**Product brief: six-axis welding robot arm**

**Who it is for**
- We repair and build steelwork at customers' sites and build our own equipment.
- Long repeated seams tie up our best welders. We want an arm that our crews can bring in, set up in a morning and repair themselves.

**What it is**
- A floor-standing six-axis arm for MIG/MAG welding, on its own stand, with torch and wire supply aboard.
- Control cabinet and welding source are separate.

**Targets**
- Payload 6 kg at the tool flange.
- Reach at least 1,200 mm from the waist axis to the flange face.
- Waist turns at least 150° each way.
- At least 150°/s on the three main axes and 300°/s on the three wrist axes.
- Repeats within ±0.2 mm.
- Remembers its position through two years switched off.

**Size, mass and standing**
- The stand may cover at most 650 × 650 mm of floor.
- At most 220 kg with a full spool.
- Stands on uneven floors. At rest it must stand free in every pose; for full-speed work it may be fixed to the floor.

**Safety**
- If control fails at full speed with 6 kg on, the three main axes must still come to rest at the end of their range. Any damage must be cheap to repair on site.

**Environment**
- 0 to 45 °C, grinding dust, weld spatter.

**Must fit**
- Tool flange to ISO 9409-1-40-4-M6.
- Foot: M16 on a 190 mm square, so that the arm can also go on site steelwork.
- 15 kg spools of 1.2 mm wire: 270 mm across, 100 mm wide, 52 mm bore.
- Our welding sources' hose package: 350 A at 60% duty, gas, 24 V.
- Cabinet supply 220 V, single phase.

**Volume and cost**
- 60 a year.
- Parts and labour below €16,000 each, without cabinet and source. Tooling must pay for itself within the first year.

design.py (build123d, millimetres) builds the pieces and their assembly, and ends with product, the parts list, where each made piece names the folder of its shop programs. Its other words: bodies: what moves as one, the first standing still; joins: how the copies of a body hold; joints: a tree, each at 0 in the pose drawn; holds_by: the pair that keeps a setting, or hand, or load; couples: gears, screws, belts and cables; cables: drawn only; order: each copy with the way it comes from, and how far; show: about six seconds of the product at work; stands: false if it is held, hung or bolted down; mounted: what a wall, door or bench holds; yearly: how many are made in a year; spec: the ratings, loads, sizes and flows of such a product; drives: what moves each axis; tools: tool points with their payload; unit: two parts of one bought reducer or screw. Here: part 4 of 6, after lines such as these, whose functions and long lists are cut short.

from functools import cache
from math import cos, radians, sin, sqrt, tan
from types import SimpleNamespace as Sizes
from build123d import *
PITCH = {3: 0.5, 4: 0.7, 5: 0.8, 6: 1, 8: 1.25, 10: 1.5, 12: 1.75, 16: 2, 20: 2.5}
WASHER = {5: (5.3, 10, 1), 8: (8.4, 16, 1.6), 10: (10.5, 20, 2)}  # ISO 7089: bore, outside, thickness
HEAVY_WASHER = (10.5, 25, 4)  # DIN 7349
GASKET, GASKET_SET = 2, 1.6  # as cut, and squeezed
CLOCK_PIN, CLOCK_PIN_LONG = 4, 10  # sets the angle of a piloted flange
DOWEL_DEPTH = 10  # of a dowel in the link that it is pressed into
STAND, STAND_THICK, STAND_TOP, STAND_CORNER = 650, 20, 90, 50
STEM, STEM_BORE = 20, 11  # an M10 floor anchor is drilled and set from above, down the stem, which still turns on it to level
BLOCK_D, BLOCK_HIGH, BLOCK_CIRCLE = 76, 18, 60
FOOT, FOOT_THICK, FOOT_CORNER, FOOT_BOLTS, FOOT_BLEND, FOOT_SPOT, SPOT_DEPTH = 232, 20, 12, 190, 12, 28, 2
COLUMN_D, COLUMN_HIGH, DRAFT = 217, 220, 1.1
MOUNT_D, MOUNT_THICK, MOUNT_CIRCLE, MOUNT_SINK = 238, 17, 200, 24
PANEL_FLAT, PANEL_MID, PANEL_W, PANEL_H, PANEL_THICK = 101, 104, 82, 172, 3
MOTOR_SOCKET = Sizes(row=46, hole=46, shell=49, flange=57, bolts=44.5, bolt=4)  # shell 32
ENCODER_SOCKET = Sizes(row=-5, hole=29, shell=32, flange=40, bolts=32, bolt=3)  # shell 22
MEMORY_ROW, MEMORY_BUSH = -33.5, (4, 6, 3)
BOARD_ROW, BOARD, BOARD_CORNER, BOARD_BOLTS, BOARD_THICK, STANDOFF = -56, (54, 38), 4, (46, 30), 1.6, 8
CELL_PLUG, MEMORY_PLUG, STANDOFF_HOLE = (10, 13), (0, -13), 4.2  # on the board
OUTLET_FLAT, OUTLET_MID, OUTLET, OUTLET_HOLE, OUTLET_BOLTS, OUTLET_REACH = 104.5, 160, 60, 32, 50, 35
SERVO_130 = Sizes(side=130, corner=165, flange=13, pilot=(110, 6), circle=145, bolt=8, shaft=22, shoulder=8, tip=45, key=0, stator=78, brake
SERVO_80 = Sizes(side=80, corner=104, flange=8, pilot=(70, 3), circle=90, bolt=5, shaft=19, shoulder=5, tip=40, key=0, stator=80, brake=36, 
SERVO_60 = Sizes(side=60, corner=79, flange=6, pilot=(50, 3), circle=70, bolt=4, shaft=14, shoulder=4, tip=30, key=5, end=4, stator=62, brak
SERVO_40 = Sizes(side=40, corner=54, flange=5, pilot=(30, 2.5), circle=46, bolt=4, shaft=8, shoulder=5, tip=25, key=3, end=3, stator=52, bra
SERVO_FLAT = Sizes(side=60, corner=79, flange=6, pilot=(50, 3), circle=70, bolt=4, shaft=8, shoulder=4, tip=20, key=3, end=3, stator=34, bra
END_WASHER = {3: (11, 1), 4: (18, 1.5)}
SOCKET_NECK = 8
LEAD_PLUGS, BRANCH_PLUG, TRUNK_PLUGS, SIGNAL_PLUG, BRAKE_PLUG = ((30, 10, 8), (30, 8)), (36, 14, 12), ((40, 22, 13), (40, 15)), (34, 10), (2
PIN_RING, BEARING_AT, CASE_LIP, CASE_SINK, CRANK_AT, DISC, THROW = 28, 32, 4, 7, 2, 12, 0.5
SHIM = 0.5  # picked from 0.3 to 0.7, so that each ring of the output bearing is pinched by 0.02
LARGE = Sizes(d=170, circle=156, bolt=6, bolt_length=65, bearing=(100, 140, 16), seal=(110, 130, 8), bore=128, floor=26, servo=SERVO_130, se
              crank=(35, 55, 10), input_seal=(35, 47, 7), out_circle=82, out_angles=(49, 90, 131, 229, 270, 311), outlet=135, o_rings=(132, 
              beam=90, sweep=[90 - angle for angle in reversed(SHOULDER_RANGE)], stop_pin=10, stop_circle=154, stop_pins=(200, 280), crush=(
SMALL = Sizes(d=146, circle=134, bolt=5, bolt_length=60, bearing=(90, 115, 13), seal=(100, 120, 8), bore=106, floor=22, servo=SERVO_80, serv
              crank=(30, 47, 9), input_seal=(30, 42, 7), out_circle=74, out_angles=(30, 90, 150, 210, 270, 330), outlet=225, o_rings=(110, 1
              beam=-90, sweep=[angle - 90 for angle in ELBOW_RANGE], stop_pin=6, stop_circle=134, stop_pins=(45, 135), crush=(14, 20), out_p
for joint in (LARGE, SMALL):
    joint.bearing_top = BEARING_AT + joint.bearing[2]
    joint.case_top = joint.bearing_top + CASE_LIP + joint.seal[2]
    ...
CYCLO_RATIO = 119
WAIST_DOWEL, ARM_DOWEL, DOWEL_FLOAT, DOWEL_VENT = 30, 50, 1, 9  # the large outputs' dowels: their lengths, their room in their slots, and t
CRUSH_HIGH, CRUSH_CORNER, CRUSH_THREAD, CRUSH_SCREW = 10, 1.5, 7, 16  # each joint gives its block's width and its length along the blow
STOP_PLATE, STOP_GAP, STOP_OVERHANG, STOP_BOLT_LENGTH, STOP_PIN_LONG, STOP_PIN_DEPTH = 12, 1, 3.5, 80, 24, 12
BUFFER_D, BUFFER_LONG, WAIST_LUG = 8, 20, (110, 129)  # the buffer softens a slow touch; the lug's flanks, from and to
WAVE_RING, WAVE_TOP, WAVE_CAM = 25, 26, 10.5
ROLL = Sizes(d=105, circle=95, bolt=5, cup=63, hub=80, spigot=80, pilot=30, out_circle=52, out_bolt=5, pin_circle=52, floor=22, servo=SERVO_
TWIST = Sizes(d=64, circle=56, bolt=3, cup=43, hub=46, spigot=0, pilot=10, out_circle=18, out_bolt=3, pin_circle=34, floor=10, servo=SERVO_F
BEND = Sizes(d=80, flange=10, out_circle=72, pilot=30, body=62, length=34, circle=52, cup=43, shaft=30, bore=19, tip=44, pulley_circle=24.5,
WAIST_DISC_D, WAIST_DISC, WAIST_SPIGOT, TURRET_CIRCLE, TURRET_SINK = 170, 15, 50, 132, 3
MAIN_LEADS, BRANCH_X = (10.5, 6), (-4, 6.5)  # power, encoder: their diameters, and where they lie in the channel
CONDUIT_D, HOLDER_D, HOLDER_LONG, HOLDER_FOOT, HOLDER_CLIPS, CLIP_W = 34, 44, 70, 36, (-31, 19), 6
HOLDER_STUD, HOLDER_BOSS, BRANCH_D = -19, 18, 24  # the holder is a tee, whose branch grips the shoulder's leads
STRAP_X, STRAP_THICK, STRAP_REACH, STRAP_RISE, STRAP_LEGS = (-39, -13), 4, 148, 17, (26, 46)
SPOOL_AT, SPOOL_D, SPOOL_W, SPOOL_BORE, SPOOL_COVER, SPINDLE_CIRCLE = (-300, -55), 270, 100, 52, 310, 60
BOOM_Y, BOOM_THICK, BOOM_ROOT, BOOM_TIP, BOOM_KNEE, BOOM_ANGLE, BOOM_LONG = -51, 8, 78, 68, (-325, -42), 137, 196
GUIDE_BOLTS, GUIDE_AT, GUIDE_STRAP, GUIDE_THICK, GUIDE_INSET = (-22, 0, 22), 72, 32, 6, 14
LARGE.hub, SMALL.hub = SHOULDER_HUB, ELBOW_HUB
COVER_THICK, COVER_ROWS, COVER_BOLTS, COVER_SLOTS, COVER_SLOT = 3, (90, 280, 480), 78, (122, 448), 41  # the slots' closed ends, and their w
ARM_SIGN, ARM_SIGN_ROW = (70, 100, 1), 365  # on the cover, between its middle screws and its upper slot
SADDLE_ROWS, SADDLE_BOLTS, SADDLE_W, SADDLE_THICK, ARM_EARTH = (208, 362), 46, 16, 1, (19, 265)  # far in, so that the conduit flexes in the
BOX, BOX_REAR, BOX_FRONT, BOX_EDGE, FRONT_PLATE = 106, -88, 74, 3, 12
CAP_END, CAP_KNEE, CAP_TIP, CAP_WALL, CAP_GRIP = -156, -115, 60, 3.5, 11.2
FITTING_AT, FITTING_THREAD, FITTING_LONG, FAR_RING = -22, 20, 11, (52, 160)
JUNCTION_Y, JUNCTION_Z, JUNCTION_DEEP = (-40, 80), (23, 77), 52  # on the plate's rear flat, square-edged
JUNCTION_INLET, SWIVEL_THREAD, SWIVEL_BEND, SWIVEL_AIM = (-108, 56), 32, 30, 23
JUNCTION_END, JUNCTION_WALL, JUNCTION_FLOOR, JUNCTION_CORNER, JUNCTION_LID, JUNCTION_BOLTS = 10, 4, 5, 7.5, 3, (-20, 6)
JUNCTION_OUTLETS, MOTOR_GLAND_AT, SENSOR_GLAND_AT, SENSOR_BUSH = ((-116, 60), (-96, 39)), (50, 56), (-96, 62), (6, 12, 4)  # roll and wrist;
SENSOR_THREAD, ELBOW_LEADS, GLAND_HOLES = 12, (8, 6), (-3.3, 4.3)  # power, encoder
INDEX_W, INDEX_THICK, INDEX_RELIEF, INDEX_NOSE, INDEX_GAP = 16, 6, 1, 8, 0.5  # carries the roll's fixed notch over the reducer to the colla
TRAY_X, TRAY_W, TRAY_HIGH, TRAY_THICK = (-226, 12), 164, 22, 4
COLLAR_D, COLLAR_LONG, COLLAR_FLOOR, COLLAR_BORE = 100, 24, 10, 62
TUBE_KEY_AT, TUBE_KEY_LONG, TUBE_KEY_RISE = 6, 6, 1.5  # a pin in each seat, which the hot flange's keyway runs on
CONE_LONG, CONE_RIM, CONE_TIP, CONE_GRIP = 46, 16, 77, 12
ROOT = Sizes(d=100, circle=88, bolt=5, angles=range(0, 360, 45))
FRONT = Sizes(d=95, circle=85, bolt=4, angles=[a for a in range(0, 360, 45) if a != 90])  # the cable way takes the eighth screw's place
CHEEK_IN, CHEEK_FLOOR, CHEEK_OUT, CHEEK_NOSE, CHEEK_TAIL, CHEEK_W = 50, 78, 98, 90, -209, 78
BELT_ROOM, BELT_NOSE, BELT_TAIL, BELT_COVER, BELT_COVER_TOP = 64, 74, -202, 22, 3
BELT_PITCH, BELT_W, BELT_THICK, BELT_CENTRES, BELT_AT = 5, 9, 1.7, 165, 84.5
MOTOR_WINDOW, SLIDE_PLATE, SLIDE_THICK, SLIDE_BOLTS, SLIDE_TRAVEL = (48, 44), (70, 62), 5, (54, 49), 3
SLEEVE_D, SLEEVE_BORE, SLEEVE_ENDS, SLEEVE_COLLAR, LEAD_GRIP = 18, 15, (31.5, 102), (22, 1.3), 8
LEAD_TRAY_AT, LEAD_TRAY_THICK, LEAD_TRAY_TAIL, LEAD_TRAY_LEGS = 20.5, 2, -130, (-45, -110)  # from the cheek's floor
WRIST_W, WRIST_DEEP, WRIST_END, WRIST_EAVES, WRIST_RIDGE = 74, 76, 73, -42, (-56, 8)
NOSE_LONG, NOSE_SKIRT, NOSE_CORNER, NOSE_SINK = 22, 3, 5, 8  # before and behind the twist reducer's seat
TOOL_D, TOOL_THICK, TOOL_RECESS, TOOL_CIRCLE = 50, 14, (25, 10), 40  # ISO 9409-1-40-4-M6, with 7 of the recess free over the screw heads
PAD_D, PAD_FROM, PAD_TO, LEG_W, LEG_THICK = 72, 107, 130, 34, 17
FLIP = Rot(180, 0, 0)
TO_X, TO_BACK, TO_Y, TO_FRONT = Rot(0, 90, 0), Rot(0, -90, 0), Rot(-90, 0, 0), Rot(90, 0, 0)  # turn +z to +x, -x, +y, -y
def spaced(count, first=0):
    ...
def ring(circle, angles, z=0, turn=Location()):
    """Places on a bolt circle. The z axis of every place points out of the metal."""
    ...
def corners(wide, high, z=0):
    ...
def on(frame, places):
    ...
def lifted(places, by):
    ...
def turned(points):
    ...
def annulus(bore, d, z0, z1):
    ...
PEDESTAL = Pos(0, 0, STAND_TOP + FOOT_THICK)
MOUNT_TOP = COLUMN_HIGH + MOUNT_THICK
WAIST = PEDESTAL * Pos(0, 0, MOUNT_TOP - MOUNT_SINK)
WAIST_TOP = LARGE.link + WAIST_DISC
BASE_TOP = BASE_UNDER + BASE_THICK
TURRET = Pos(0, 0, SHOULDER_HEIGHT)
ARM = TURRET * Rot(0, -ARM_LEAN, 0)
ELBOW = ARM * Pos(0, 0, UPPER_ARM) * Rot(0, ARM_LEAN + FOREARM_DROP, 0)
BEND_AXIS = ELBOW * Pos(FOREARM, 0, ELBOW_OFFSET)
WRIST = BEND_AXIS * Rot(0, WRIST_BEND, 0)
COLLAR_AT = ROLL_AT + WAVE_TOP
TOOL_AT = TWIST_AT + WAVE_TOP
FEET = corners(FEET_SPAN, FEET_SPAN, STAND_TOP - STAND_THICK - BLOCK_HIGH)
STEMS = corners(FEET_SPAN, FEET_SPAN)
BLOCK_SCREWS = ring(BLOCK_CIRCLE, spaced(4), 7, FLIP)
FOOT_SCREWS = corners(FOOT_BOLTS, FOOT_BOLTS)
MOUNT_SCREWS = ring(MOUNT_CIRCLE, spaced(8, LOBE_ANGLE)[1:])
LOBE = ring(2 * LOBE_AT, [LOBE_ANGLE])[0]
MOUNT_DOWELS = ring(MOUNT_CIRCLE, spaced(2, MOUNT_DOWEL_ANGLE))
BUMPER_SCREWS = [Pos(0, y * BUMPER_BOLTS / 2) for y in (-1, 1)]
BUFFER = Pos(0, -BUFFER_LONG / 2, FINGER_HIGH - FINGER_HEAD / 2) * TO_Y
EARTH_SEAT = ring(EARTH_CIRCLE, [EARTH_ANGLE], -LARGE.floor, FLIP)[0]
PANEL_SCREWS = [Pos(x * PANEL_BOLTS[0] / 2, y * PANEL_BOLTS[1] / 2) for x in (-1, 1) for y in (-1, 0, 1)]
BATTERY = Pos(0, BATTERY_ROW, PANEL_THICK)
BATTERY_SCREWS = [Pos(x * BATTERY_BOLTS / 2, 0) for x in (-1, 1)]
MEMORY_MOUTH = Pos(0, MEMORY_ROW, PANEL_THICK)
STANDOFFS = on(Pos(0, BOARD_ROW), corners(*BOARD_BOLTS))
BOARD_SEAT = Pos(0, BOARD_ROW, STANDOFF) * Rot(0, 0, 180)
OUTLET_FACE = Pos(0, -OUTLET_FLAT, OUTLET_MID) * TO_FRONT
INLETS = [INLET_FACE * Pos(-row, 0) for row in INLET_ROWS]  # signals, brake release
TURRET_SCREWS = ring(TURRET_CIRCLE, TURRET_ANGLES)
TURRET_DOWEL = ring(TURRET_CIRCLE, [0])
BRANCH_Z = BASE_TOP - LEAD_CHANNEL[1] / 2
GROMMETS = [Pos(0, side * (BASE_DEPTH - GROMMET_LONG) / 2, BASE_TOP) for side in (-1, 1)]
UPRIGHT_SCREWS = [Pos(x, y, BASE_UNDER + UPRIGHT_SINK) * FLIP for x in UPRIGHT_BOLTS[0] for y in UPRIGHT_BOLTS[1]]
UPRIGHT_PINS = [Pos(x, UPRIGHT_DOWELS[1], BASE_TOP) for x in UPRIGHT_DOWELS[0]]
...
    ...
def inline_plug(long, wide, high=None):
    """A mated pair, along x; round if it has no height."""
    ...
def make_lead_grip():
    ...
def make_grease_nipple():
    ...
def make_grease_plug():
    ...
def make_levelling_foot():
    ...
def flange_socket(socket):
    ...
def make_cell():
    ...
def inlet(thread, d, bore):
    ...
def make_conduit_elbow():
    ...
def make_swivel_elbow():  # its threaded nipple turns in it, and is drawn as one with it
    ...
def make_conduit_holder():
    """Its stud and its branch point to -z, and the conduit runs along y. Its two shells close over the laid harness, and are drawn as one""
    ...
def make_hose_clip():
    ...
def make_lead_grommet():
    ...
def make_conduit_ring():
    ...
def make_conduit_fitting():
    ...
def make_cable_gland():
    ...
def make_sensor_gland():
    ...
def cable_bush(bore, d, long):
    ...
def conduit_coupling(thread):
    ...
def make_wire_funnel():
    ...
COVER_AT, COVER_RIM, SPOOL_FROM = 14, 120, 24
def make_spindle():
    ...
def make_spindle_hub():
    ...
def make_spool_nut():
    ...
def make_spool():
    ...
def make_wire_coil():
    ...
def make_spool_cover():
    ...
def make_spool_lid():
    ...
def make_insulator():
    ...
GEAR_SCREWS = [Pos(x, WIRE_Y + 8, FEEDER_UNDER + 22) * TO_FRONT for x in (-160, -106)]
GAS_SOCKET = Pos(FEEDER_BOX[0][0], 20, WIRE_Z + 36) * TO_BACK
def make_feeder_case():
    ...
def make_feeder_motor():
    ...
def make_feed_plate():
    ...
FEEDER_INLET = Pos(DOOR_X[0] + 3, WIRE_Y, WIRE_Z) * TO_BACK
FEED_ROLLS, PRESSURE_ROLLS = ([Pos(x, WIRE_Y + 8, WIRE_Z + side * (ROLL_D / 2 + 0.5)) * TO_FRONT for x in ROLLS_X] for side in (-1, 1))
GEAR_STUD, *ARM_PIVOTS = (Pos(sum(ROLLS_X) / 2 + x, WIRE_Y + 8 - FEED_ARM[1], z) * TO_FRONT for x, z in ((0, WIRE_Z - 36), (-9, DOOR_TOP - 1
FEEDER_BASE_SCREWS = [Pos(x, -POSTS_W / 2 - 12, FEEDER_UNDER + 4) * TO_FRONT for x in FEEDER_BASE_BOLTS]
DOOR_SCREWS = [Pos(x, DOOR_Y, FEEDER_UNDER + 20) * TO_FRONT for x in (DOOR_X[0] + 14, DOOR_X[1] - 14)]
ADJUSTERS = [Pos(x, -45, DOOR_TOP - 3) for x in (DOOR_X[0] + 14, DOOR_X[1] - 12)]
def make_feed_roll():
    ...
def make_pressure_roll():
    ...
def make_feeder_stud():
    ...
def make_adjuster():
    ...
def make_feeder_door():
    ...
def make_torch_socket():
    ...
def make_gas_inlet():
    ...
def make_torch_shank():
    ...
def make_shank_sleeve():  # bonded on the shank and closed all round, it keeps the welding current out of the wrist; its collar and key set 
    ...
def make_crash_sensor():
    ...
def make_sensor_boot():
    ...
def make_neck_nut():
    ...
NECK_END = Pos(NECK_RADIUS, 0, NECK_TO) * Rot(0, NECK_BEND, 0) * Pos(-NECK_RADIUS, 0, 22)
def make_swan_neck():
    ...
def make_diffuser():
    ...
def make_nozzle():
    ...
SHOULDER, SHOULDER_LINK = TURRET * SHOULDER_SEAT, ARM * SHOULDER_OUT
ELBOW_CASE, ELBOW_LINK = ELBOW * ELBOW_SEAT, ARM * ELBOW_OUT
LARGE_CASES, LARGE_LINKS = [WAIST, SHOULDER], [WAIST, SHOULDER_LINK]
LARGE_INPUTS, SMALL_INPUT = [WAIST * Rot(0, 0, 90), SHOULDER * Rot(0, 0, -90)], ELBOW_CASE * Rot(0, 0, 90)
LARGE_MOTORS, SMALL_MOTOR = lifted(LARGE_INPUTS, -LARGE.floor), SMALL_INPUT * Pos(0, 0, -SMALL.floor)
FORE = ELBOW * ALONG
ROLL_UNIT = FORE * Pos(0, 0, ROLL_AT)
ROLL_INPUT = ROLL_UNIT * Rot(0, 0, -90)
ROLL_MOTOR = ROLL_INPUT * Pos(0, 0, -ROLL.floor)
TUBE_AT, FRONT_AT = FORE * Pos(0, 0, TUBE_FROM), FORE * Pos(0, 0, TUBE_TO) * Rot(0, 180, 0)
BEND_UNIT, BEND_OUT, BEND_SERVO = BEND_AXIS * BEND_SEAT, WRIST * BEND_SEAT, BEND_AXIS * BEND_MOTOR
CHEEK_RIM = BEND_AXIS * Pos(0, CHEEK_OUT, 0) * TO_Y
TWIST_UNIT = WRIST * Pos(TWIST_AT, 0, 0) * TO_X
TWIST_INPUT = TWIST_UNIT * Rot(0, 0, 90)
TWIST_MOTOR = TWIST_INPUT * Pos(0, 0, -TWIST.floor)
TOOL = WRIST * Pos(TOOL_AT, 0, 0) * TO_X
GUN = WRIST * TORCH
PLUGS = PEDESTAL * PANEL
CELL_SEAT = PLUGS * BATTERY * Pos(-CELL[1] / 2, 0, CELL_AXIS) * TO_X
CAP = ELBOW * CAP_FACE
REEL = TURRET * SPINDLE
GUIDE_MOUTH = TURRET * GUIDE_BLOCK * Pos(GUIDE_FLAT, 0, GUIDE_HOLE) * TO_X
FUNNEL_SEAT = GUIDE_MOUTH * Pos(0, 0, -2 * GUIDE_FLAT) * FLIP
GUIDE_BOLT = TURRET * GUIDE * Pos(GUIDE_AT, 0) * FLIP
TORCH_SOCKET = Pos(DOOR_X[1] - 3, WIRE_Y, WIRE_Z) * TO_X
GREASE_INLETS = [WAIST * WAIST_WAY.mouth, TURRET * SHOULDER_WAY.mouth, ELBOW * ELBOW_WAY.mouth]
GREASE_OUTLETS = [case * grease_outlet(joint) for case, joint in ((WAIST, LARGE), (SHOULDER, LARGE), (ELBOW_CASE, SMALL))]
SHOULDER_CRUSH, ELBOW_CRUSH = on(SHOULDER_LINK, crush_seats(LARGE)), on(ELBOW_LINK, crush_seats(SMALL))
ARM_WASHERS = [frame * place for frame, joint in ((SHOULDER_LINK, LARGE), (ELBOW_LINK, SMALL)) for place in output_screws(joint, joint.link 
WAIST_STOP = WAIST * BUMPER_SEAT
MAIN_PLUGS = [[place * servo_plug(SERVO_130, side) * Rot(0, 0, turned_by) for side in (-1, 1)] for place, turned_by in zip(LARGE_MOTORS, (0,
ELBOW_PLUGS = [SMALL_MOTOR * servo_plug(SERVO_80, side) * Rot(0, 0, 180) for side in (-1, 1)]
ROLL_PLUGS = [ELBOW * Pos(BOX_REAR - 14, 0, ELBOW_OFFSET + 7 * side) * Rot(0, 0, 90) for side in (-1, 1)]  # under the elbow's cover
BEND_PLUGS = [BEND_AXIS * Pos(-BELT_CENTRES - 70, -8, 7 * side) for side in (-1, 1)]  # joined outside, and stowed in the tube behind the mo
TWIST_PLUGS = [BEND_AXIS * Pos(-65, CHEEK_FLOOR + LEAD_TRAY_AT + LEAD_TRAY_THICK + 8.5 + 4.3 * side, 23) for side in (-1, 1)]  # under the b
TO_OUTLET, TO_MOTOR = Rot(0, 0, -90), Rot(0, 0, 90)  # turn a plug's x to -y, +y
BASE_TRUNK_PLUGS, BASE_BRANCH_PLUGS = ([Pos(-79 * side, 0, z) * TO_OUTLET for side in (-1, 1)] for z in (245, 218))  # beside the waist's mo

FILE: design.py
CHANNEL_PLUGS = [TURRET * Pos(x, 20 * side, BRANCH_Z) * TO_MOTOR * TO_FRONT for x, side in zip(BRANCH_X, (-1, 1))]  # joined outside, and drawn in
JUNCTION_PLUGS = [ELBOW * Pos(JUNCTION_INLET[0], JUNCTION_Y[0] + 42, JUNCTION_INLET[1]) * Pos(-7.5 * side, 0) * TO_MOTOR for side in (-1, 1)]
SIGNAL_PLUGS = [Pos(-60, -55, 212) * Rot(0, 0, -45), ELBOW * Pos(JUNCTION_INLET[0] - 4, JUNCTION_Y[0] + 55, JUNCTION_INLET[1] - 18) * TO_MOTOR]
BRAKE_PLUG_AT = Pos(-62, 54, 274) * Rot(0, 0, 45)
CLIPS = [TURRET * TURRET_HOLDER * Pos(0, y, HOLDER_FOOT) * TO_Y for y in HOLDER_CLIPS]
LID = ELBOW * JUNCTION_RIM * Pos(0, 0, GASKET_SET)
FRONT_PLATE_AT = FORE * Pos(0, 0, BOX_FRONT)
CLOCK_PINS = lifted([FORE * wave_pin(ROLL, COLLAR_AT), FRONT_AT * flange_pin(FRONT), TUBE_AT * flange_pin(ROOT), TOOL * wave_pin(TWIST, 0)], -CLOCK_PIN_LONG / 2)
EARTH_BOLT = PEDESTAL * LOBE * Pos(0, 0, MOUNT_TOP)
DISC_LEVELS = (CRANK_AT, CRANK_AT + DISC + THROW)


def each(frames, places):
    return [frame * place for frame in frames for place in places]


def screws(m, length, places):
    return [place * cap_screw(m, length) for place in places]


def many(shape, places):
    return [place * shape for place in places]


if __name__ == "__main__":
    assembly = Compound(children=[
        Pos(0, 0, STAND_TOP) * make_stand_plate(),  # Stand plate-1
        *many(make_foot_block(), FEET),  # Foot block
        *screws(6, 25, each(FEET, BLOCK_SCREWS)),  # Foot block screw
        *many(make_levelling_foot(), STEMS),  # Levelling foot
        *many(nut(STEM), [foot * FLIP for foot in FEET]),  # Foot lock nut
        PEDESTAL * make_pedestal(),  # Pedestal-1
        *screws(16, 35, on(PEDESTAL, lifted(FOOT_SCREWS, -SPOT_DEPTH))),  # Anchor screw
        *many(dowel(8, 20), on(PEDESTAL, lifted(MOUNT_DOWELS, COLUMN_HIGH - DOWEL_DEPTH))),  # Mount dowel
        WAIST * make_waist_mount(),  # Waist mount-1
        *many(washer(8), on(PEDESTAL, lifted(MOUNT_SCREWS, MOUNT_TOP))),  # Mount washer
        *screws(8, 30, on(PEDESTAL, lifted(MOUNT_SCREWS, MOUNT_TOP + WASHER[8][2]))),  # Mount screw
        EARTH_BOLT * washer(10),  # Earth bolt washer-1
        *screws(10, 16, lifted([EARTH_BOLT], WASHER[10][2])),  # Earth bolt
        *many(washer(5), [WAIST * EARTH_SEAT, ARM * ARM_EARTH_SEAT]),  # Earth screw washer
        *screws(5, 8, lifted([WAIST * EARTH_SEAT, ARM * ARM_EARTH_SEAT], WASHER[5][2])),  # Earth screw
        WAIST_STOP * make_waist_stop_block(),  # Waist stop block-1
        *screws(10, 40, on(WAIST_STOP, lifted(BUMPER_SCREWS, MOUNT_THICK))),  # Stop block screw
        WAIST_STOP * BUFFER * dowel(BUFFER_D + 0.4, BUFFER_LONG),  # Waist stop buffer-1
        PLUGS * Pos(0, 0, -(GASKET + GASKET_SET) / 2) * make_connector_gasket(),  # Connector gasket-1
        PLUGS * make_connector_plate(),  # Connector plate-1
        *screws(4, 10, on(PLUGS, lifted(PANEL_SCREWS, PANEL_THICK))),  # Connector plate screw
        PLUGS * Pos(0, MOTOR_SOCKET.row, PANEL_THICK) * flange_socket(MOTOR_SOCKET),  # Motor socket-1
        PLUGS * Pos(0, ENCODER_SOCKET.row, PANEL_THICK) * flange_socket(ENCODER_SOCKET),  # Encoder socket-1
        *screws(4, 8, on(PLUGS, lifted(socket_screws(MOTOR_SOCKET), 3))),  # Motor socket screw
        *screws(3, 6, on(PLUGS, lifted(socket_screws(ENCODER_SOCKET), 3))),  # Encoder socket screw
        *many(turned(annulus(3, STANDOFF_HOLE, 0, STANDOFF)), on(PLUGS, STANDOFFS)),  # Board standoff
        PLUGS * BOARD_SEAT * make_battery_board(),  # Battery board-1
        *screws(3, 6, on(PLUGS * BOARD_SEAT, corners(*BOARD_BOLTS, BOARD_THICK))),  # Board screw
        PLUGS * MEMORY_MOUTH * cable_bush(*MEMORY_BUSH),  # Memory lead bush-1
        PLUGS * BATTERY * make_battery_cover(),  # Battery cover-1
        CELL_SEAT * make_cell(),  # Encoder cell-1
        *screws(3, 6, on(PLUGS * BATTERY, lifted(BATTERY_SCREWS, 3))),  # Battery screw
        PEDESTAL * OUTLET_FACE * make_conduit_elbow(),  # Conduit elbow-1
        *screws(5, 12, on(PEDESTAL * OUTLET_FACE, corners(OUTLET_BOLTS, OUTLET_BOLTS, 5))),  # Conduit elbow screw
        PEDESTAL * INLETS[0] * inlet(20, 25, 16),  # Signal socket-1
        PEDESTAL * INLETS[1] * inlet(12, 17, 9),  # Brake release socket-1

        *many(pin_ring(LARGE), LARGE_CASES),  # Large pin ring
        *many(cycloid_disc(LARGE), each(LARGE_LINKS, [Pos(0, 0, z) for z in DISC_LEVELS])),  # Large cycloid disc
        *many(carrier(LARGE), LARGE_LINKS),  # Large carrier
        *many(eccentric(LARGE), LARGE_INPUTS),  # Large eccentric
        *many(bearing_ring(LARGE.crank, True), each(LARGE_CASES, crank_bearings(LARGE))),  # Large crank outer ring
        *many(bearing_ring(LARGE.crank, False), each(LARGE_INPUTS, crank_bearings(LARGE))),  # Large crank inner ring
        *many(shim_ring(LARGE, True), LARGE_CASES),  # Large outer shim
        *many(shim_ring(LARGE, False), LARGE_LINKS),  # Large inner shim
        *many(bearing_ring(LARGE.bearing, True), lifted(LARGE_CASES, BEARING_AT)),  # Large bearing outer ring
        *many(bearing_ring(LARGE.bearing, False), lifted(LARGE_LINKS, BEARING_AT)),  # Large bearing inner ring
        *many(o_ring(LARGE.o_rings[0]), lifted(LARGE_CASES, 0.575)),  # Large floor O-ring
        *many(o_ring(LARGE.o_rings[1]), lifted(LARGE_CASES, PIN_RING - 0.575)),  # Large case O-ring
        *many(make_large_case(), LARGE_CASES),  # Large reducer case
        *many(dowel(*LARGE.dowel), each(LARGE_CASES, case_dowel(LARGE, -DOWEL_DEPTH))),  # Large case dowel
        *screws(LARGE.bolt, LARGE.bolt_length, on(WAIST, case_screws(LARGE, LARGE.case_top - CASE_SINK)) + on(SHOULDER, case_screws(LARGE, LARGE.case_top - CASE_SINK, False))),  # Large case screw
        *many(lip_seal(*LARGE.seal), lifted(LARGE_CASES, LARGE.bearing_top + CASE_LIP)),  # Large output seal
        *many(lip_seal(*LARGE.input_seal), [case * FLIP for case in lifted(LARGE_CASES, LARGE.seal_at)]),  # Large input seal
        *many(make_grease_nipple(), GREASE_INLETS),  # Grease nipple
        *many(make_grease_plug(), GREASE_OUTLETS),  # Grease plug
        *many(dowel(LARGE.stop_pin, STOP_PIN_LONG), lifted(on(SHOULDER, stop_pins(LARGE)), -STOP_PIN_DEPTH)),  # Shoulder stop pin
        SHOULDER * make_shoulder_stop_plate(),  # Shoulder stop plate-1
        *screws(LARGE.bolt, STOP_BOLT_LENGTH, on(SHOULDER, case_screws(LARGE, LARGE.case_top + STOP_PLATE - CASE_SINK, True))),  # Shoulder stop screw
        *many(make_oldham_disc(), [*each(LARGE_INPUTS, [oldham_seat(LARGE)]), SMALL_INPUT * oldham_seat(SMALL)]),  # Oldham disc
        *many(servo_stator(SERVO_130), LARGE_MOTORS),  # Main motor stator
        *many(servo_rotor(SERVO_130), LARGE_MOTORS),  # Main motor rotor
        *many(servo_brake(SERVO_130), LARGE_MOTORS),  # Main motor brake
        *many(servo_encoder(SERVO_130), LARGE_MOTORS),  # Main motor encoder
        *screws(8, LARGE.servo_bolt, each(LARGE_MOTORS, servo_screws(SERVO_130, -SERVO_130.flange))),  # Main motor screw
        *many(angled_plug(SERVO_130.plugs[0]), [power for power, _ in MAIN_PLUGS]),  # Main motor plug
        *many(angled_plug(SERVO_130.plugs[1]), [encoder for _, encoder in MAIN_PLUGS]),  # Main encoder plug

        *many(dowel(LARGE.out_pin[0], WAIST_DOWEL), on(WAIST, output_dowels(LARGE, LARGE.bearing_top - LARGE.out_pin[1]))),  # Waist flange dowel
        WAIST * make_waist_flange(),  # Waist flange-1
        *screws(10, 30, on(WAIST, output_screws(LARGE, WAIST_TOP - WAIST_SINK))),  # Waist flange screw
        WAIST * TURRET_DOWEL[0] * Pos(0, 0, WAIST_TOP - 10) * dowel(8, 20),  # Turret dowel-1
        TURRET * make_turret_base(),  # Turret base-1
        TURRET * make_turret(),  # Turret-1
        *many(dowel(8, 20), on(TURRET, lifted(UPRIGHT_PINS, -10))),  # Upright dowel
        *screws(8, 25, on(TURRET, UPRIGHT_SCREWS)),  # Upright screw
        *screws(8, 30, on(TURRET, lifted(TURRET_SCREWS, BASE_TOP - TURRET_SINK))),  # Turret screw
        *many(make_lead_grommet(), on(TURRET, GROMMETS)),  # Lead grommet
        TURRET * make_conduit_bracket(),  # Conduit bracket-1
        *screws(5, 12, on(TURRET, lifted(STRAP_SCREWS, STRAP_THICK))),  # Conduit bracket screw
        TURRET * TURRET_HOLDER * make_conduit_holder(),  # Conduit holder-1
        *many(make_hose_clip(), CLIPS),  # Hose clip
        TURRET * HOLDER_SEAT * Pos(0, 0, -STRAP_THICK) * FLIP * nut(8),  # Holder nut-1

        TURRET * make_spool_bracket(),  # Spool bracket-1
        *screws(8, 20, on(TURRET, lifted(BOOM_SCREWS, BOOM_THICK))),  # Spool bracket screw
        REEL * make_spindle(),  # Spool spindle-1
        REEL * make_spindle_hub(),  # Spool hub-1
        REEL * make_spool_cover(),  # Spool cover-1
        REEL * make_spool_lid(),  # Spool lid-1
        *screws(8, 18, on(REEL, lifted(SPINDLE_SCREWS, BOOM_THICK))),  # Spindle screw
        REEL * Pos(0, 0, SPOOL_FROM) * make_spool(),  # Spool-1
        REEL * Pos(0, 0, SPOOL_FROM) * make_wire_coil(),  # Wire coil-1
        REEL * Pos(0, 0, SPOOL_FROM + SPOOL_W) * make_spool_nut(),  # Spool nut-1
        TURRET * GUIDE * make_guide_strap(),  # Guide strap-1
        *screws(6, 14, on(TURRET * GUIDE, [Pos(x, 0, GUIDE_THICK) for x in GUIDE_BOLTS])),  # Guide strap screw
        TURRET * GUIDE_BLOCK * make_guide_block(),  # Guide block-1
        GUIDE_BOLT * washer(10),  # Guide block washer-1
        GUIDE_BOLT * Pos(0, 0, WASHER[10][2]) * hex_bolt(10, 30),  # Guide block screw-1
        GUIDE_MOUTH * conduit_coupling(16),  # Guide coupling-1
        FUNNEL_SEAT * make_wire_funnel(),  # Wire funnel-1

        SHOULDER_LINK * make_shoulder_flange(),  # Shoulder flange-1
        ELBOW_LINK * make_elbow_flange(),  # Elbow flange-1
        *screws(5, 20, on(SHOULDER_LINK, keep_screws(LARGE.top - 6)) + on(ELBOW_LINK, keep_screws(SMALL.top - 6))),  # Flange screw
        ARM * make_upper_arm(),  # Upper arm-1

        *many(turned(annulus(*HEAVY_WASHER[:2], 0, HEAVY_WASHER[2])), ARM_WASHERS),  # Arm washer
        *screws(10, 55, lifted(ARM_WASHERS, HEAVY_WASHER[2])),  # Arm screw
        *many(dowel(LARGE.out_pin[0], ARM_DOWEL), on(SHOULDER_LINK, output_dowels(LARGE, LARGE.bearing_top - LARGE.out_pin[1]))),  # Arm dowel
        ELBOW_LINK * output_dowels(SMALL, SMALL.bearing_top - SMALL.out_pin[1])[0] * diamond_pin(SMALL.out_pin[0], 40, SMALL.out_pin[1]),  # Arm diamond pin-1
        *many(make_crush_block(), SHOULDER_CRUSH),  # Crush block
        *many(make_elbow_crush_block(), ELBOW_CRUSH),  # Elbow crush block
        *many(sunk_screw(3, CRUSH_SCREW), lifted(SHOULDER_CRUSH + ELBOW_CRUSH, CRUSH_HIGH)),  # Crush block screw
        *many(make_conduit_saddle(), on(ARM, SADDLES)),  # Conduit saddle
        *screws(4, 10, each(on(ARM, SADDLES), lifted(SADDLE_SCREWS, SADDLE_THICK))),  # Saddle screw
        ARM * ARM_COVER * make_arm_cover(),  # Arm cover-1
        *many(make_edge_guard(), on(ARM * ARM_COVER, SLOT_ENDS)),  # Edge guard
        *screws(5, 12, on(ARM, lifted(COVER_SCREWS, COVER_THICK))),  # Arm cover screw
        ARM * ARM_COVER * Pos(0, ARM_SIGN_ROW, COVER_THICK) * make_arm_sign(),  # Arm sign-1

        ELBOW * make_elbow_housing(),  # Elbow housing-1
        ELBOW_CASE * pin_ring(SMALL),  # Small pin ring-1
        *many(cycloid_disc(SMALL), [ELBOW_LINK * Pos(0, 0, z) for z in DISC_LEVELS]),  # Small cycloid disc
        ELBOW_LINK * carrier(SMALL),  # Small carrier-1
        SMALL_INPUT * eccentric(SMALL),  # Small eccentric-1
        *many(bearing_ring(SMALL.crank, True), on(ELBOW_CASE, crank_bearings(SMALL))),  # Small crank outer ring
        *many(bearing_ring(SMALL.crank, False), on(SMALL_INPUT, crank_bearings(SMALL))),  # Small crank inner ring
        ELBOW_CASE * shim_ring(SMALL, True),  # Small outer shim-1
        ELBOW_LINK * shim_ring(SMALL, False),  # Small inner shim-1
        ELBOW_CASE * Pos(0, 0, BEARING_AT) * bearing_ring(SMALL.bearing, True),  # Small bearing outer ring-1
        ELBOW_LINK * Pos(0, 0, BEARING_AT) * bearing_ring(SMALL.bearing, False),  # Small bearing inner ring-1
        ELBOW_CASE * Pos(0, 0, 0.575) * o_ring(SMALL.o_rings[0]),  # Small floor O-ring-1
        ELBOW_CASE * Pos(0, 0, PIN_RING - 0.575) * o_ring(SMALL.o_rings[1]),  # Small case O-ring-1
        ELBOW_CASE * make_small_case(),  # Small reducer case-1
        ELBOW_CASE * case_dowel(SMALL, -DOWEL_DEPTH)[0] * dowel(*SMALL.dowel),  # Small case dowel-1
        *screws(SMALL.bolt, SMALL.bolt_length, on(ELBOW_CASE, case_screws(SMALL, SMALL.case_top - CASE_SINK, False))),  # Small case screw
        *many(dowel(SMALL.stop_pin, STOP_PIN_LONG), lifted(on(ELBOW_CASE, stop_pins(SMALL)), -STOP_PIN_DEPTH)),  # Elbow stop pin
        ELBOW_CASE * make_elbow_stop_plate(),  # Elbow stop plate-1
        *screws(SMALL.bolt, STOP_BOLT_LENGTH, on(ELBOW_CASE, case_screws(SMALL, SMALL.case_top + STOP_PLATE - CASE_SINK, True))),  # Elbow stop screw
        ELBOW_CASE * Pos(0, 0, SMALL.bearing_top + CASE_LIP) * lip_seal(*SMALL.seal),  # Small output seal-1
        ELBOW_CASE * Pos(0, 0, SMALL.seal_at) * FLIP * lip_seal(*SMALL.input_seal),  # Small input seal-1
        SMALL_MOTOR * servo_stator(SERVO_80),  # Elbow motor stator-1
        SMALL_MOTOR * servo_rotor(SERVO_80),  # Elbow motor rotor-1
        SMALL_MOTOR * servo_brake(SERVO_80),  # Elbow motor brake-1
        SMALL_MOTOR * servo_encoder(SERVO_80),  # Elbow motor encoder-1
        *screws(5, SMALL.servo_bolt, on(SMALL_MOTOR, servo_screws(SERVO_80, -SERVO_80.flange))),  # Elbow motor screw
        ELBOW_PLUGS[0] * angled_plug(SERVO_80.plugs[0]),  # Elbow motor plug-1
        ELBOW_PLUGS[1] * angled_plug(SERVO_80.plugs[1]),  # Elbow encoder plug-1
        CAP * Pos(0, 0, (GASKET_SET - GASKET) / 2) * make_elbow_gasket(),  # Elbow gasket-1
        CAP * Pos(0, 0, GASKET_SET) * make_elbow_cover(),  # Elbow cover-1
        *screws(4, 20, on(CAP, lifted(CAP_SCREWS, GASKET_SET + CAP_GRIP))),  # Elbow cover screw
        ELBOW * make_junction_box(),  # Junction box-1
        *screws(5, 16, on(ELBOW, lifted(JUNCTION_SCREWS, JUNCTION_FLOOR))),  # Junction box screw
        LID * Pos(0, 0, -(GASKET + GASKET_SET) / 2) * make_junction_gasket(),  # Junction gasket-1
        LID * make_junction_lid(),  # Junction lid-1
        *screws(3, 10, on(LID, lifted(LID_SCREWS, JUNCTION_LID))),  # Junction lid screw
        ELBOW * SWIVEL_SEAT * make_swivel_elbow(),  # Swivel elbow-1
        ELBOW * MOTOR_GLAND * make_cable_gland(),  # Cable gland-1
        ELBOW * SENSOR_GLAND * make_sensor_gland(),  # Sensor gland-1
        *many(make_conduit_ring(), on(ELBOW, RING_STUDS)),  # Conduit ring

        ELBOW * make_feeder_bracket(),  # Feeder bracket-1
        *screws(6, 12, on(ELBOW, lifted(TRAY_SCREWS, TRAY_THICK))),  # Feeder bracket screw
        ELBOW * TRAY_BUSH * cable_bush(*SENSOR_BUSH),  # Sensor lead bush-1
        *many(make_insulator(), on(ELBOW, POSTS)),  # Feeder insulator
        *many(hex_bolt(6, 12), [ELBOW * post * Pos(0, 0, -TRAY_THICK) * FLIP for post in POSTS]),  # Insulator screw
        ELBOW * make_feeder_case(),  # Feeder case-1
        ELBOW * make_feeder_motor(),  # Feeder motor-1
        ELBOW * make_feed_plate(),  # Feed plate-1
        *screws(5, 50, on(ELBOW, GEAR_SCREWS)),  # Feed plate screw
        *many(make_feed_roll(), on(ELBOW, FEED_ROLLS)),  # Feed roll
        *many(make_pressure_roll(), on(ELBOW, PRESSURE_ROLLS)),  # Pressure roll
        *many(make_feeder_stud(), on(ELBOW, [GEAR_STUD, *ARM_PIVOTS])),  # Feeder stud
        *screws(3, 6, on(ELBOW, FEEDER_BASE_SCREWS)),  # Feeder base screw
        *many(make_adjuster(), on(ELBOW, ADJUSTERS)),  # Pressure adjuster
        ELBOW * make_feeder_door(),  # Feeder door-1
        *screws(4, 10, on(ELBOW, DOOR_SCREWS)),  # Door screw
        ELBOW * TORCH_SOCKET * make_torch_socket(),  # Torch socket-1
        ELBOW * GAS_SOCKET * make_gas_inlet(),  # Feeder gas inlet-1
        ELBOW * FEEDER_INLET * conduit_coupling(15),  # Conduit coupling-1

        FRONT_PLATE_AT * make_elbow_front_plate(),  # Elbow front plate-1
        *many(inline_plug(*LEAD_PLUGS[0]), [pair[0] for pair in (ROLL_PLUGS, BEND_PLUGS, TWIST_PLUGS)]),  # Lead plug
        *many(inline_plug(*LEAD_PLUGS[1]), [pair[1] for pair in (ROLL_PLUGS, BEND_PLUGS, TWIST_PLUGS, CHANNEL_PLUGS, BASE_BRANCH_PLUGS)]),  # Encoder lead plug
        *many(inline_plug(*BRANCH_PLUG), [BASE_BRANCH_PLUGS[0], CHANNEL_PLUGS[0]]),  # Branch plug
        *many(inline_plug(*TRUNK_PLUGS[0]), [BASE_TRUNK_PLUGS[0], JUNCTION_PLUGS[0]]),  # Trunk plug
        *many(inline_plug(*TRUNK_PLUGS[1]), [BASE_TRUNK_PLUGS[1], JUNCTION_PLUGS[1]]),  # Encoder trunk plug
        *many(inline_plug(*SIGNAL_PLUG), SIGNAL_PLUGS),  # Signal plug
        BRAKE_PLUG_AT * inline_plug(*BRAKE_PLUG),  # Brake release plug-1
        ROLL_UNIT * make_roll_motor_plate(),  # Roll motor plate-1
        ROLL_MOTOR * servo_stator(SERVO_60),  # Roll motor stator-1
        ROLL_MOTOR * servo_rotor(SERVO_60),  # Roll motor rotor-1
        ROLL_MOTOR * servo_brake(SERVO_60),  # Roll motor brake-1
        ROLL_MOTOR * servo_encoder(SERVO_60),  # Roll motor encoder-1
        *screws(4, 12, on(ROLL_MOTOR, servo_screws(SERVO_60, -SERVO_60.flange))),  # Roll motor screw
        ROLL_INPUT * wave_generator(ROLL),  # Roll wave generator-1
        ROLL_INPUT * Pos(0, 0, WAVE_CAM) * end_washer(4),  # Roll shaft washer-1
        *screws(4, 10, lifted([ROLL_INPUT], WAVE_CAM + END_WASHER[4][1])),  # Roll shaft screw
        ROLL_UNIT * circular_spline(ROLL),  # Roll circular spline-1
        ROLL_UNIT * wave_bearing(ROLL),  # Roll output bearing-1
        ROLL_UNIT * flexspline(ROLL),  # Roll flexspline-1
        *screws(5, 50, on(ROLL_UNIT, wave_screws(ROLL, WAVE_RING - 5.5))),  # Roll reducer screw
        FORE * Pos(0, 0, COLLAR_AT) * make_root_collar(),  # Root collar-1
        *screws(5, 16, on(FORE, wave_output(ROLL, COLLAR_AT + COLLAR_FLOOR))),  # Collar screw
        *many(dowel(CLOCK_PIN, CLOCK_PIN_LONG), CLOCK_PINS),  # Clocking pin
        *many(dowel(CLOCK_PIN, CLOCK_PIN_LONG), on(ELBOW, lifted(INDEX_PINS, -CLOCK_PIN_LONG / 2))),  # Index dowel
        ELBOW * make_roll_index(),  # Roll index-1
        *screws(4, 12, on(ELBOW, lifted(INDEX_SCREWS, INDEX_THICK))),  # Index screw
        TUBE_AT * make_forearm_tube(),  # Forearm tube-1
        *many(dowel(CLOCK_PIN, TUBE_KEY_LONG), on(TUBE_AT, lifted(TUBE_KEYS, -TUBE_KEY_LONG))),  # Tube key pin
        *many(make_conduit_fitting(), [TUBE_AT * TUBE_FLAT, *on(ELBOW, [WRIST_OUTLET, ROLL_OUTLET, BOX_FITTING])]),  # Conduit fitting
        TUBE_AT * make_root_flange(),  # Root flange-1
        *screws(5, 20, on(TUBE_AT, ring(ROOT.circle, ROOT.angles, CONE_GRIP))),  # Root flange screw
        FRONT_AT * make_front_flange(),  # Front flange-1
        *screws(4, 20, on(FRONT_AT, ring(FRONT.circle, FRONT.angles, CONE_GRIP))),  # Front flange screw

        BEND_AXIS * make_wrist_hub(),  # Wrist hub-1
        BEND_AXIS * make_wrist_cheek(),  # Wrist cheek-1
        *many(dowel(5, 14), on(BEND_AXIS, lifted(CHEEK_PINS, -7))),  # Cheek dowel
        *screws(5, 30, on(BEND_AXIS, lifted(CHEEK_SCREWS, CHEEK_FLOOR - CHEEK_IN - CHEEK_SINK))),  # Cheek screw
        BEND_SERVO * Pos(0, 0, -CHEEK_FLOOR) * make_motor_boot(),  # Motor boot-1
        BEND_SERVO * make_bend_motor_plate(),  # Bend motor plate-1
        *screws(4, 12, on(BEND_SERVO, lifted(SLIDE_SCREWS, SLIDE_THICK))),  # Motor plate screw
        BEND_SERVO * servo_stator(SERVO_40),  # Bend motor stator-1
        BEND_SERVO * servo_rotor(SERVO_40),  # Bend motor rotor-1
        BEND_SERVO * servo_brake(SERVO_40),  # Bend motor brake-1
        BEND_SERVO * servo_encoder(SERVO_40),  # Bend motor encoder-1
        *screws(4, 10, on(BEND_SERVO, servo_screws(SERVO_40, -SERVO_40.flange))),  # Bend motor screw
        BEND_SERVO * Pos(0, 0, SERVO_40.shoulder) * make_motor_pulley(),  # Motor pulley-1
        *many(end_washer(3), [BEND_SERVO * Pos(0, 0, SERVO_40.shoulder + MOTOR_PULLEY_LONG), TWIST_INPUT * Pos(0, 0, WAVE_CAM)]),  # Wrist shaft washer
        *screws(3, 8, lifted([BEND_SERVO * Pos(0, 0, SERVO_40.shoulder + MOTOR_PULLEY_LONG), TWIST_INPUT * Pos(0, 0, WAVE_CAM)], END_WASHER[3][1])),  # Wrist shaft screw
        BEND_AXIS * Pos(0, BELT_AT, 0) * TO_Y * make_belt(),  # Timing belt-1
        BEND_UNIT * Pos(0, 0, BEND.tip) * make_reducer_pulley(),  # Reducer pulley-1
        *screws(3, 16, on(BEND_UNIT, ring(BEND.pulley_circle, spaced(4, 45), BEND.tip + PULLEY_LONG))),  # Pulley screw
        BEND_UNIT * make_bend_generator(),  # Bend wave generator-1
        BEND_UNIT * make_bend_spline(),  # Bend circular spline-1
        *screws(4, 12, on(BEND_UNIT, ring(BEND.circle, spaced(8, 22.5), CHEEK_FLOOR - WRIST_DEEP / 2))),  # Bend reducer screw
        BEND_OUT * make_bend_flexspline(),  # Bend flexspline-1
        *screws(3, 12, on(BEND_OUT, ring(BEND.out_circle, BEND_OUT_ANGLES, BEND.flange - 3.2))),  # Wrist body screw
        BEND_AXIS * LEAD_TRAY * make_lead_tray(),  # Lead tray-1
        *screws(3, 30, on(BEND_AXIS * LEAD_TRAY, lifted(LEAD_TRAY_SCREWS, LEAD_TRAY_AT + LEAD_TRAY_THICK))),  # Lead tray screw
        CHEEK_RIM * Pos(0, 0, (GASKET_SET - GASKET) / 2) * make_belt_gasket(),  # Belt gasket-1
        CHEEK_RIM * Pos(0, 0, GASKET_SET) * make_belt_cover(),  # Belt cover-1
        *screws(3, 30, on(BEND_AXIS, lifted(BELT_COVER_SCREWS, GASKET_SET + BELT_COVER))),  # Belt cover screw

        WRIST * make_wrist_body(),  # Wrist body-1
        WRIST * Pos(0, SLEEVE_ENDS[0], 0) * TO_Y * make_cable_sleeve(),  # Cable sleeve-1
        WRIST * Pos(0, SLEEVE_ENDS[1], 0) * TO_Y * make_lead_grip(),  # Lead grip-1
        TWIST_UNIT * make_flange_housing(),  # Flange housing-1
        *screws(4, 25, on(TWIST_UNIT, lifted(NOSE_SCREWS, NOSE_LONG - NOSE_SINK))),  # Flange housing screw
        TWIST_MOTOR * servo_stator(SERVO_FLAT),  # Twist motor stator-1
        TWIST_MOTOR * servo_rotor(SERVO_FLAT),  # Twist motor rotor-1
        TWIST_MOTOR * servo_brake(SERVO_FLAT),  # Twist motor brake-1
        TWIST_MOTOR * servo_encoder(SERVO_FLAT),  # Twist motor encoder-1
        *screws(4, 12, on(TWIST_MOTOR, servo_screws(SERVO_FLAT, -SERVO_FLAT.flange))),  # Twist motor screw
        TWIST_INPUT * wave_generator(TWIST),  # Twist wave generator-1
        TWIST_UNIT * circular_spline(TWIST),  # Twist circular spline-1
        TWIST_UNIT * wave_bearing(TWIST),  # Twist output bearing-1
        TWIST_UNIT * flexspline(TWIST),  # Twist flexspline-1
        *screws(3, 25, on(TWIST_UNIT, wave_screws(TWIST, WAVE_RING - 5.5))),  # Twist reducer screw
        TOOL * make_tool_flange(),  # Tool flange-1
        *screws(3, 10, on(TOOL, wave_output(TWIST, TOOL_THICK - TOOL_RECESS[1]))),  # Tool flange screw

        TOOL * TOOL_DOWEL[0] * Pos(0, 0, TOOL_THICK - 6) * dowel(6, 12),  # Tool dowel-1
        WRIST * make_torch_bracket(),  # Torch bracket-1
        *screws(6, 20, on(TOOL, lifted(TOOL_SCREWS, PAD_TO - PAD_SINK - TOOL_AT))),  # Torch bracket screw
        GUN * make_torch_clamp(),  # Torch clamp-1
        *screws(6, 25, on(GUN, lifted(CLAMP_SCREWS, LEG_THICK))),  # Torch clamp screw
        *many(dowel(5, 14), on(GUN, lifted(CLAMP_PINS, -7))),  # Clamp dowel
        *screws(5, 25, [GUN * PINCH_SCREW]),  # Pinch screw
        GUN * make_torch_shank(),  # Torch shank-1
        GUN * make_shank_sleeve(),  # Shank sleeve-1
        GUN * make_crash_sensor(),  # Crash sensor-1
        GUN * make_sensor_boot(),  # Sensor boot-1
        GUN * make_neck_nut(),  # Neck nut-1
        GUN * make_swan_neck(),  # Swan neck-1
        GUN * NECK_END * make_diffuser(),  # Contact tip-1
        GUN * NECK_END * make_nozzle(),  # Gas nozzle-1
    ])


# ================================================================ the product
def xyz(vector):
    return [round(v, 3) for v in vector]


def at(frame, x=0, y=0, z=0):
    return xyz((frame * Pos(x, y, z)).position)


def way(frame, x=0, y=0, z=1):
    return xyz(((frame * Pos(x, y, z)).position - frame.position).normalized())


def made(material, finish, **more):
    return {"material": material, "finish": finish, **more}


def bought(name, finish, grams, material="steel", **more):
    return {"bought": name, "finish": finish, "material": material, "grams": grams, **more}


def thread(places, m, depth, male=False, pitch=None):
    return [{"male": male, "d": m, "pitch": pitch or PITCH[m], "from": at(place), "to": at(place, z=-depth)} for place in places]


def servo_pieces(title, name, servo, grams):
    stator, rotor, brake, encoder = (round(grams * share) for share in (0.6, 0.2, 0.15, 0.05))
    sockets = {"threads": [neck for side, d in zip((-1, 1), servo.plugs) for neck in thread([servo_plug(servo, side)], d, SOCKET_NECK, True, 1)]} if servo.plugs else {}
    end = {"threads": thread([Pos(0, 0, servo.tip)], servo.end, 3 * servo.end)} if servo.key else {}
    return {f"{title} stator": bought(name, "black paint", stator), f"{title} brake": bought(name, "dark grey paint", brake),
            f"{title} encoder": bought(name, "black plastic", encoder, "aluminium", **sockets),
            f"{title} rotor": bought(name, "steel", rotor, **end)}


def cycloid_pieces(title, joint, rating, grams):
    name, top = f"cycloidal reducer gear set {joint.d}, {CYCLO_RATIO}:1, {rating}, with hollow crank for an Oldham coupling, in two ball bearings of clearance C4", joint.bearing_top
    bearing = "crossed roller bearing {}x{}x{}".format(*joint.bearing)
    return {f"{title} pin ring": bought(name, "blackened steel", grams[0]), f"{title} cycloid disc": bought(name, "steel", grams[1]), f"{title} eccentric": bought(name, "steel", grams[2]),
            f"{title} carrier": bought(name, "steel", grams[3], threads=thread(output_screws(joint, top), 10, 17) + thread(keep_screws(top), 5, 10)),
            f"{title} crank outer ring": bought(name, "steel", grams[5]), f"{title} crank inner ring": bought(name, "steel", grams[5]),
            f"{title} bearing outer ring": bought(bearing, "steel", grams[4]), f"{title} bearing inner ring": bought(bearing, "steel", grams[4]),
            f"{title} outer shim": bought(f"shim ring {joint.bore}x{joint.bearing[1]}x{SHIM}", "steel", 8), f"{title} inner shim": bought(f"shim ring {joint.bearing[0]}x{joint.bearing[0] + 10}x{SHIM}", "steel", 6),
            f"{title} floor O-ring": {"bought": f"ORING {joint.o_rings[0]}x1.5"}, f"{title} case O-ring": {"bought": f"ORING {joint.o_rings[1]}x1.5"},
            f"{title} output seal": bought("radial lip seal {}x{}x{}".format(*joint.seal), "black rubber", 45, "rubber NBR"),
            f"{title} input seal": bought("radial lip seal {}x{}x{}".format(*joint.input_seal), "black rubber", 10, "rubber FKM")}


def wave_pieces(title, unit, size, grams):
    name = f"strain wave reducer size {size}, {unit.ratio}:1, with seal and crossed roller bearing of {unit.hub + 3} pitch circle"
    return {f"{title} circular spline": bought(name, "blackened steel", grams[0]), f"{title} output bearing": bought(name, "blackened steel", grams[1]), f"{title} wave generator": bought(name, "steel", grams[2]),
            f"{title} flexspline": bought(name, "steel", grams[3], threads=thread(wave_output(unit, WAVE_TOP), unit.out_bolt, 8))}


ALU, STEEL, ALLOY, WHITE, BLACK = "aluminium 6061-T6", "mild steel S235", "alloy steel 42CrMo4", "#f0efea paint", "#1c1c1e paint"

MADE = {
    "Stand plate": made(STEEL, "#2b2b2b paint"), "Foot block": made(STEEL, "blackened steel", threads=thread([Pos(0, 0, BLOCK_HIGH)], STEM, BLOCK_HIGH)), "Pedestal": made("cast iron", WHITE), "Waist mount": made(STEEL, WHITE),
    "Connector plate": made(STEEL, BLACK), "Connector gasket": made("rubber NBR", "black rubber"), "Battery board": made("FR4", "green"), "Battery cover": made("PA12", "black plastic"),
    "Large reducer case": made(ALLOY, "blackened steel"), "Small reducer case": made(ALLOY, "blackened steel"),
    "Waist stop block": made("structural steel S355", "blackened steel"), "Shoulder stop plate": made(ALLOY, "blackened steel"), "Elbow stop plate": made(ALLOY, "blackened steel"),
    "Waist flange": made(ALLOY, "blackened steel"), "Shoulder flange": made(ALLOY, "blackened steel"), "Elbow flange": made(ALLOY, "blackened steel"),
    "Turret base": made(ALU, WHITE), "Turret": made(ALU, WHITE), "Conduit bracket": made(STEEL, "dark grey paint"), "Spool bracket": made(STEEL, BLACK), "Guide strap": made(STEEL, "dark grey paint"), "Guide block": made("acetal (POM)", "#e6e6b4 plastic"),
    "Upper arm": made(ALU, WHITE), "Arm cover": made("aluminium 5052-H32", WHITE), "Crush block": made("aluminium 3003-H14", "aluminium"), "Elbow crush block": made("aluminium 3003-H14", "aluminium"),
    "Elbow housing": made(ALU, WHITE), "Elbow cover": made("PA12", WHITE), "Elbow gasket": made("rubber NBR", "black rubber"), "Elbow front plate": made(ALU, WHITE), "Roll motor plate": made(ALU, BLACK), "Feeder bracket": made(STEEL, BLACK),
    "Junction box": made(ALU, BLACK), "Junction lid": made("aluminium 5052-H32", BLACK), "Junction gasket": made("rubber NBR", "black rubber"), "Roll index": made(ALU, "aluminium"),
    "Root collar": made(ALU, WHITE), "Root flange": made(ALU, WHITE), "Front flange": made(ALU, WHITE), "Forearm tube": made(ALU, WHITE), "Wrist hub": made(ALU, WHITE), "Wrist cheek": made(ALU, WHITE),
    "Belt cover": made(ALU, WHITE), "Belt gasket": made("rubber NBR", "black rubber"), "Motor boot": made("PA12", WHITE), "Bend motor plate": made(STEEL, "zinc steel"),
    "Motor pulley": made(ALU, "aluminium"), "Reducer pulley": made(ALU, "aluminium"), "Cable sleeve": made("acetal (POM)", "white plastic"), "Lead tray": made("PA12", "white plastic"),
    "Wrist body": made(ALU, WHITE), "Flange housing": made(ALU, BLACK), "Tool flange": made("steel C45", "blackened steel"), "Torch bracket": made(ALU, "aluminium"), "Torch clamp": made(ALU, "aluminium"),
}
CAP_SCREW_SIZES = {  # class 12.9, fitted with medium thread lock, except the earth screws and those in or next to plastics
    "Foot block screw": "M6x25", "Anchor screw": "M16x35", "Mount screw": "M8x30", "Earth bolt": "M10x16", "Earth screw": "M5x8", "Connector plate screw": "M4x10", "Motor socket screw": "M4x8", "Encoder socket screw": "M3x6", "Board screw": "M3x6", "Battery screw": "M3x6",
    "Conduit elbow screw": "M5x12", "Large case screw": "M6x65", "Main motor screw": "M8x25", "Waist flange screw": "M10x30", "Turret screw": "M8x30", "Upright screw": "M8x25", "Conduit bracket screw": "M5x12",
    "Spool bracket screw": "M8x20", "Spindle screw": "M8x18", "Guide strap screw": "M6x14", "Flange screw": "M5x20", "Arm screw": "M10x55", "Arm cover screw": "M5x12",
    "Small case screw": "M5x60", "Elbow motor screw": "M5x16", "Elbow cover screw": "M4x20", "Feeder bracket screw": "M6x12", "Door screw": "M4x10", "Feed plate screw": "M5x50", "Roll motor screw": "M4x12",
    "Roll shaft screw": "M4x10", "Roll reducer screw": "M5x50", "Collar screw": "M5x16", "Root flange screw": "M5x20", "Front flange screw": "M4x20", "Cheek screw": "M5x30", "Motor plate screw": "M4x12",
    "Bend motor screw": "M4x10", "Wrist shaft screw": "M3x8", "Pulley screw": "M3x16", "Bend reducer screw": "M4x12", "Wrist body screw": "M3x12", "Belt cover screw": "M3x30", "Flange housing screw": "M4x25",
    "Twist motor screw": "M4x12", "Twist reducer screw": "M3x25", "Tool flange screw": "M3x10", "Torch bracket screw": "M6x20", "Torch clamp screw": "M6x25", "Pinch screw": "M5x25",
    "Stop block screw": "M10x40", "Shoulder stop screw": "M6x80", "Elbow stop screw": "M5x80", "Saddle screw": "M4x10", "Lead tray screw": "M3x30",
    "Index screw": "M4x12", "Junction box screw": "M5x16", "Junction lid screw": "M3x10",
}
FEEDER = "four-roll wire feeder 24 V 100 W with gas valve"
GUN_NAME = "robot MIG torch 350 A, air-cooled, 35 degree neck, with crash sensor"
HOLDER_KIT = "spool holder with drag brake and clear cover"
SPOOL_NAME = "spool of welding wire 1.2 mm, 15 kg"
BEND_NAME = f"hollow strain wave reducer size 17, {BEND.ratio}:1, with crossed roller bearing and seals"
BOUGHT = {
    **{name: {"bought": f"ISO4762 {size}", "finish": "blackened steel"} for name, size in CAP_SCREW_SIZES.items()},
    "Foot lock nut": {"bought": "ISO4035 M20"}, "Holder nut": {"bought": "ISO4032 M8"}, "Board standoff": {"bought": "STANDOFF M3x8"},
    "Mount washer": {"bought": "ISO7089 M8", "finish": "blackened steel"}, "Earth bolt washer": {"bought": "ISO7089 M10", "finish": "blackened steel"}, "Earth screw washer": {"bought": "ISO7089 M5"},
    "Insulator screw": {"bought": "ISO4017 M6x12", "finish": "blackened steel"}, "Grease plug": {"bought": "ISO4026 M6x6", "finish": "blackened steel"},
    "Shoulder stop pin": bought("hardened dowel pin ISO 8734 10x24", "steel", 15), "Elbow stop pin": bought("hardened dowel pin ISO 8734 6x24", "steel", 5),
    "Mount dowel": bought("hardened dowel pin ISO 8734 8x20", "steel", 8), "Large case dowel": bought("hardened dowel pin ISO 8734 8x70", "steel", 27), "Small case dowel": bought("hardened dowel pin ISO 8734 6x60", "steel", 13),
    "Waist flange dowel": bought("hardened dowel pin ISO 8734 10x30", "steel", 18), "Arm dowel": bought("hardened dowel pin ISO 8734 10x50", "steel", 30), "Index dowel": {"bought": "ISO2338 4x10"},
    "Arm washer": bought("heavy washer DIN 7349 10.5x25x4, hardened", "steel", 13), "Waist stop buffer": bought("urethane rod 8.4x20, 90 Shore A", "black rubber", 1.3, "TPU"),
    "Oldham disc": bought("Oldham coupling disc 20x16, slots 6", "bronze", 26, "phosphor bronze"),
    "Crush block screw": {"bought": "ISO10642 M3x16", "finish": "blackened steel"},
    "Clocking pin": {"bought": "ISO2338 4x10"}, "Tube key pin": {"bought": "ISO2338 4x6"}, "Clamp dowel": {"bought": "ISO2338 5x14"}, "Turret dowel": {"bought": "ISO2338 8x20"}, "Upright dowel": {"bought": "ISO2338 8x20"},
    "Arm diamond pin": bought("diamond locating pin 8x40, hardened", "steel", 12), "Cheek dowel": {"bought": "ISO2338 5x14"}, "Tool dowel": {"bought": "ISO2338 6x12"},
    "Roll shaft washer": bought("shaft end washer 4.5x18x1.5", "steel", 3), "Wrist shaft washer": bought("shaft end washer 3.4x11x1", "steel", 0.7),
    "Levelling foot": bought("levelling foot 100, hollow M20 stem for an M10 anchor", "#3a3a38 paint", 480, threads=thread([Pos(0, 0, STAND_TOP - 1)], STEM, 58, True)),
    "Motor socket": bought("keyed flange socket, shell 32, 500 V, 7 pins of 25 A and 28 of 13 A, earth pin bonded to the shell", "#3d4a34 paint", 160, "aluminium"),
    "Encoder socket": bought("keyed flange socket, shell 22, 55 pins, shielded", "#3d4a34 paint", 70, "aluminium"),
    "Encoder cell": bought("lithium cell ER26500 3.6 V 8.5 Ah, with leads and keyed plug", "#5a4a9a plastic", 55),
    "Signal socket": bought("keyed panel socket M20x1.5, 8 pins, 60 V 4 A", "black plastic", 35, "brass", threads=thread([Location()], 20, 17, True, 1.5)),
    "Brake release socket": bought("keyed panel socket M12x1.5, 8 pins, 30 V 2 A", "blackened steel", 15, "brass", threads=thread([Location()], 12, 17, True, 1.5)),
    **{name: bought(f"keyed angled plug M{d}, {use}", "zinc steel", grams, "zinc", threads=thread([Location()], d, SOCKET_NECK - 0.5, pitch=1)) for name, d, use, grams in (
        ("Main motor plug", SERVO_130.plugs[0], "power, 6 pins, 28 A", 80), ("Main encoder plug", SERVO_130.plugs[1], "signal, 12 pins, shielded", 40),
        ("Elbow motor plug", SERVO_80.plugs[0], "power, 7 pins, 14 A", 40), ("Elbow encoder plug", SERVO_80.plugs[1], "signal, 8 pins, shielded", 20))},
    "Lead plug": bought("keyed and latched in-line plug pair, flat, 6 pins, 250 V 5 A", "orange plastic", 3, "PA6"),
    "Encoder lead plug": bought("keyed and latched in-line plug pair, round 8, 6 pins, shielded, 30 V", "green plastic", 3, "PA6"),
    "Branch plug": bought("keyed and latched in-line plug pair, flat, 6 pins, 400 V 15 A", "orange plastic", 10, "PA6"),
    "Trunk plug": bought("keyed and latched in-line plug pair, flat, 20 pins, 250 V 7 A", "orange plastic", 18, "PA6"),
    "Encoder trunk plug": bought("keyed and latched in-line plug pair, round 15, 26 pins, shielded, 30 V", "green plastic", 14, "PA6"),
    "Signal plug": bought("keyed and latched in-line plug pair, round 10, 4 pins, 60 V 4 A", "black plastic", 4, "PA6"),
    "Brake release plug": bought("keyed and latched in-line plug pair, flat, 8 pins, 30 V 2 A", "white plastic", 2, "PA6"),
    "Lead grip": bought("split grommet 15x8 for two 4.5 mm cables", "black rubber", 1, "rubber NBR"),
    "Arm sign": bought("self-adhesive aluminium sign 70x100x1, keep off the arm until it is anchored", "#ffcc00 paint", 19, "aluminium"),
    "Conduit saddle": bought("two-screw saddle clip for NW29 conduit", "zinc steel", 14), "Edge guard": bought("self-gripping edge guard for 3 mm sheet, 120 long", "black rubber", 4, "rubber EPDM"),
    "Conduit elbow": bought("flanged conduit elbow NW29", "black plastic", 60, "PA6"),
    "Swivel elbow": bought("swivel conduit elbow NW29, M32x1.5", "black plastic", 45, "PA6", threads=thread([Location()], SWIVEL_THREAD, JUNCTION_END, True, 1.5)),
    "Conduit holder": bought("hinged conduit tee NW29 with cable grip in its branch, M8 stud", "black plastic", 70, "PA6", threads=thread([Pos(0, HOLDER_STUD)], 8, 11, True)),
    "Hose clip": bought("worm drive hose clip 32-50", "stainless steel", 12),
    "Conduit ring": bought("hinged conduit guide ring 39, M6 stud", "stainless steel", 50, threads=thread([Location()], 6, 9, True)),
    "Conduit fitting": bought("conduit fitting NW17, M20x1.5", "black plastic", 10, "PA6", threads=thread([Location()], FITTING_THREAD, FITTING_LONG, True, 1.5)),
    "Cable gland": bought("split cable gland M20x1.5 with insert for cables of 8 and 6", "black plastic", 12, "PA6", threads=thread([Location()], FITTING_THREAD, 8, True, 1.5)),
    "Sensor gland": bought("split cable gland M12x1.5", "black plastic", 4, "PA6", threads=thread([Location()], SENSOR_THREAD, 6, True, 1.5)), "Sensor lead bush": bought("split ribbed grommet 6x12x4", "black rubber", 0.7, "rubber NBR"),
    "Lead grommet": bought("split grommet block 24x14x32 for cables of 10.5 and 6", "black rubber", 7, "rubber NBR"),
    "Memory lead bush": bought("ribbed grommet 4x6x3", "black rubber", 0.2, "rubber NBR"),
    "Grease nipple": bought("funnel grease nipple DIN 3405 A M6", "zinc steel", 2, threads=thread([Location()], 6, 6, True)),
    **cycloid_pieces("Large", LARGE, "rated 412 N m, peak 1029 N m", (2150, 870, 520, 1070, 415, 37)),
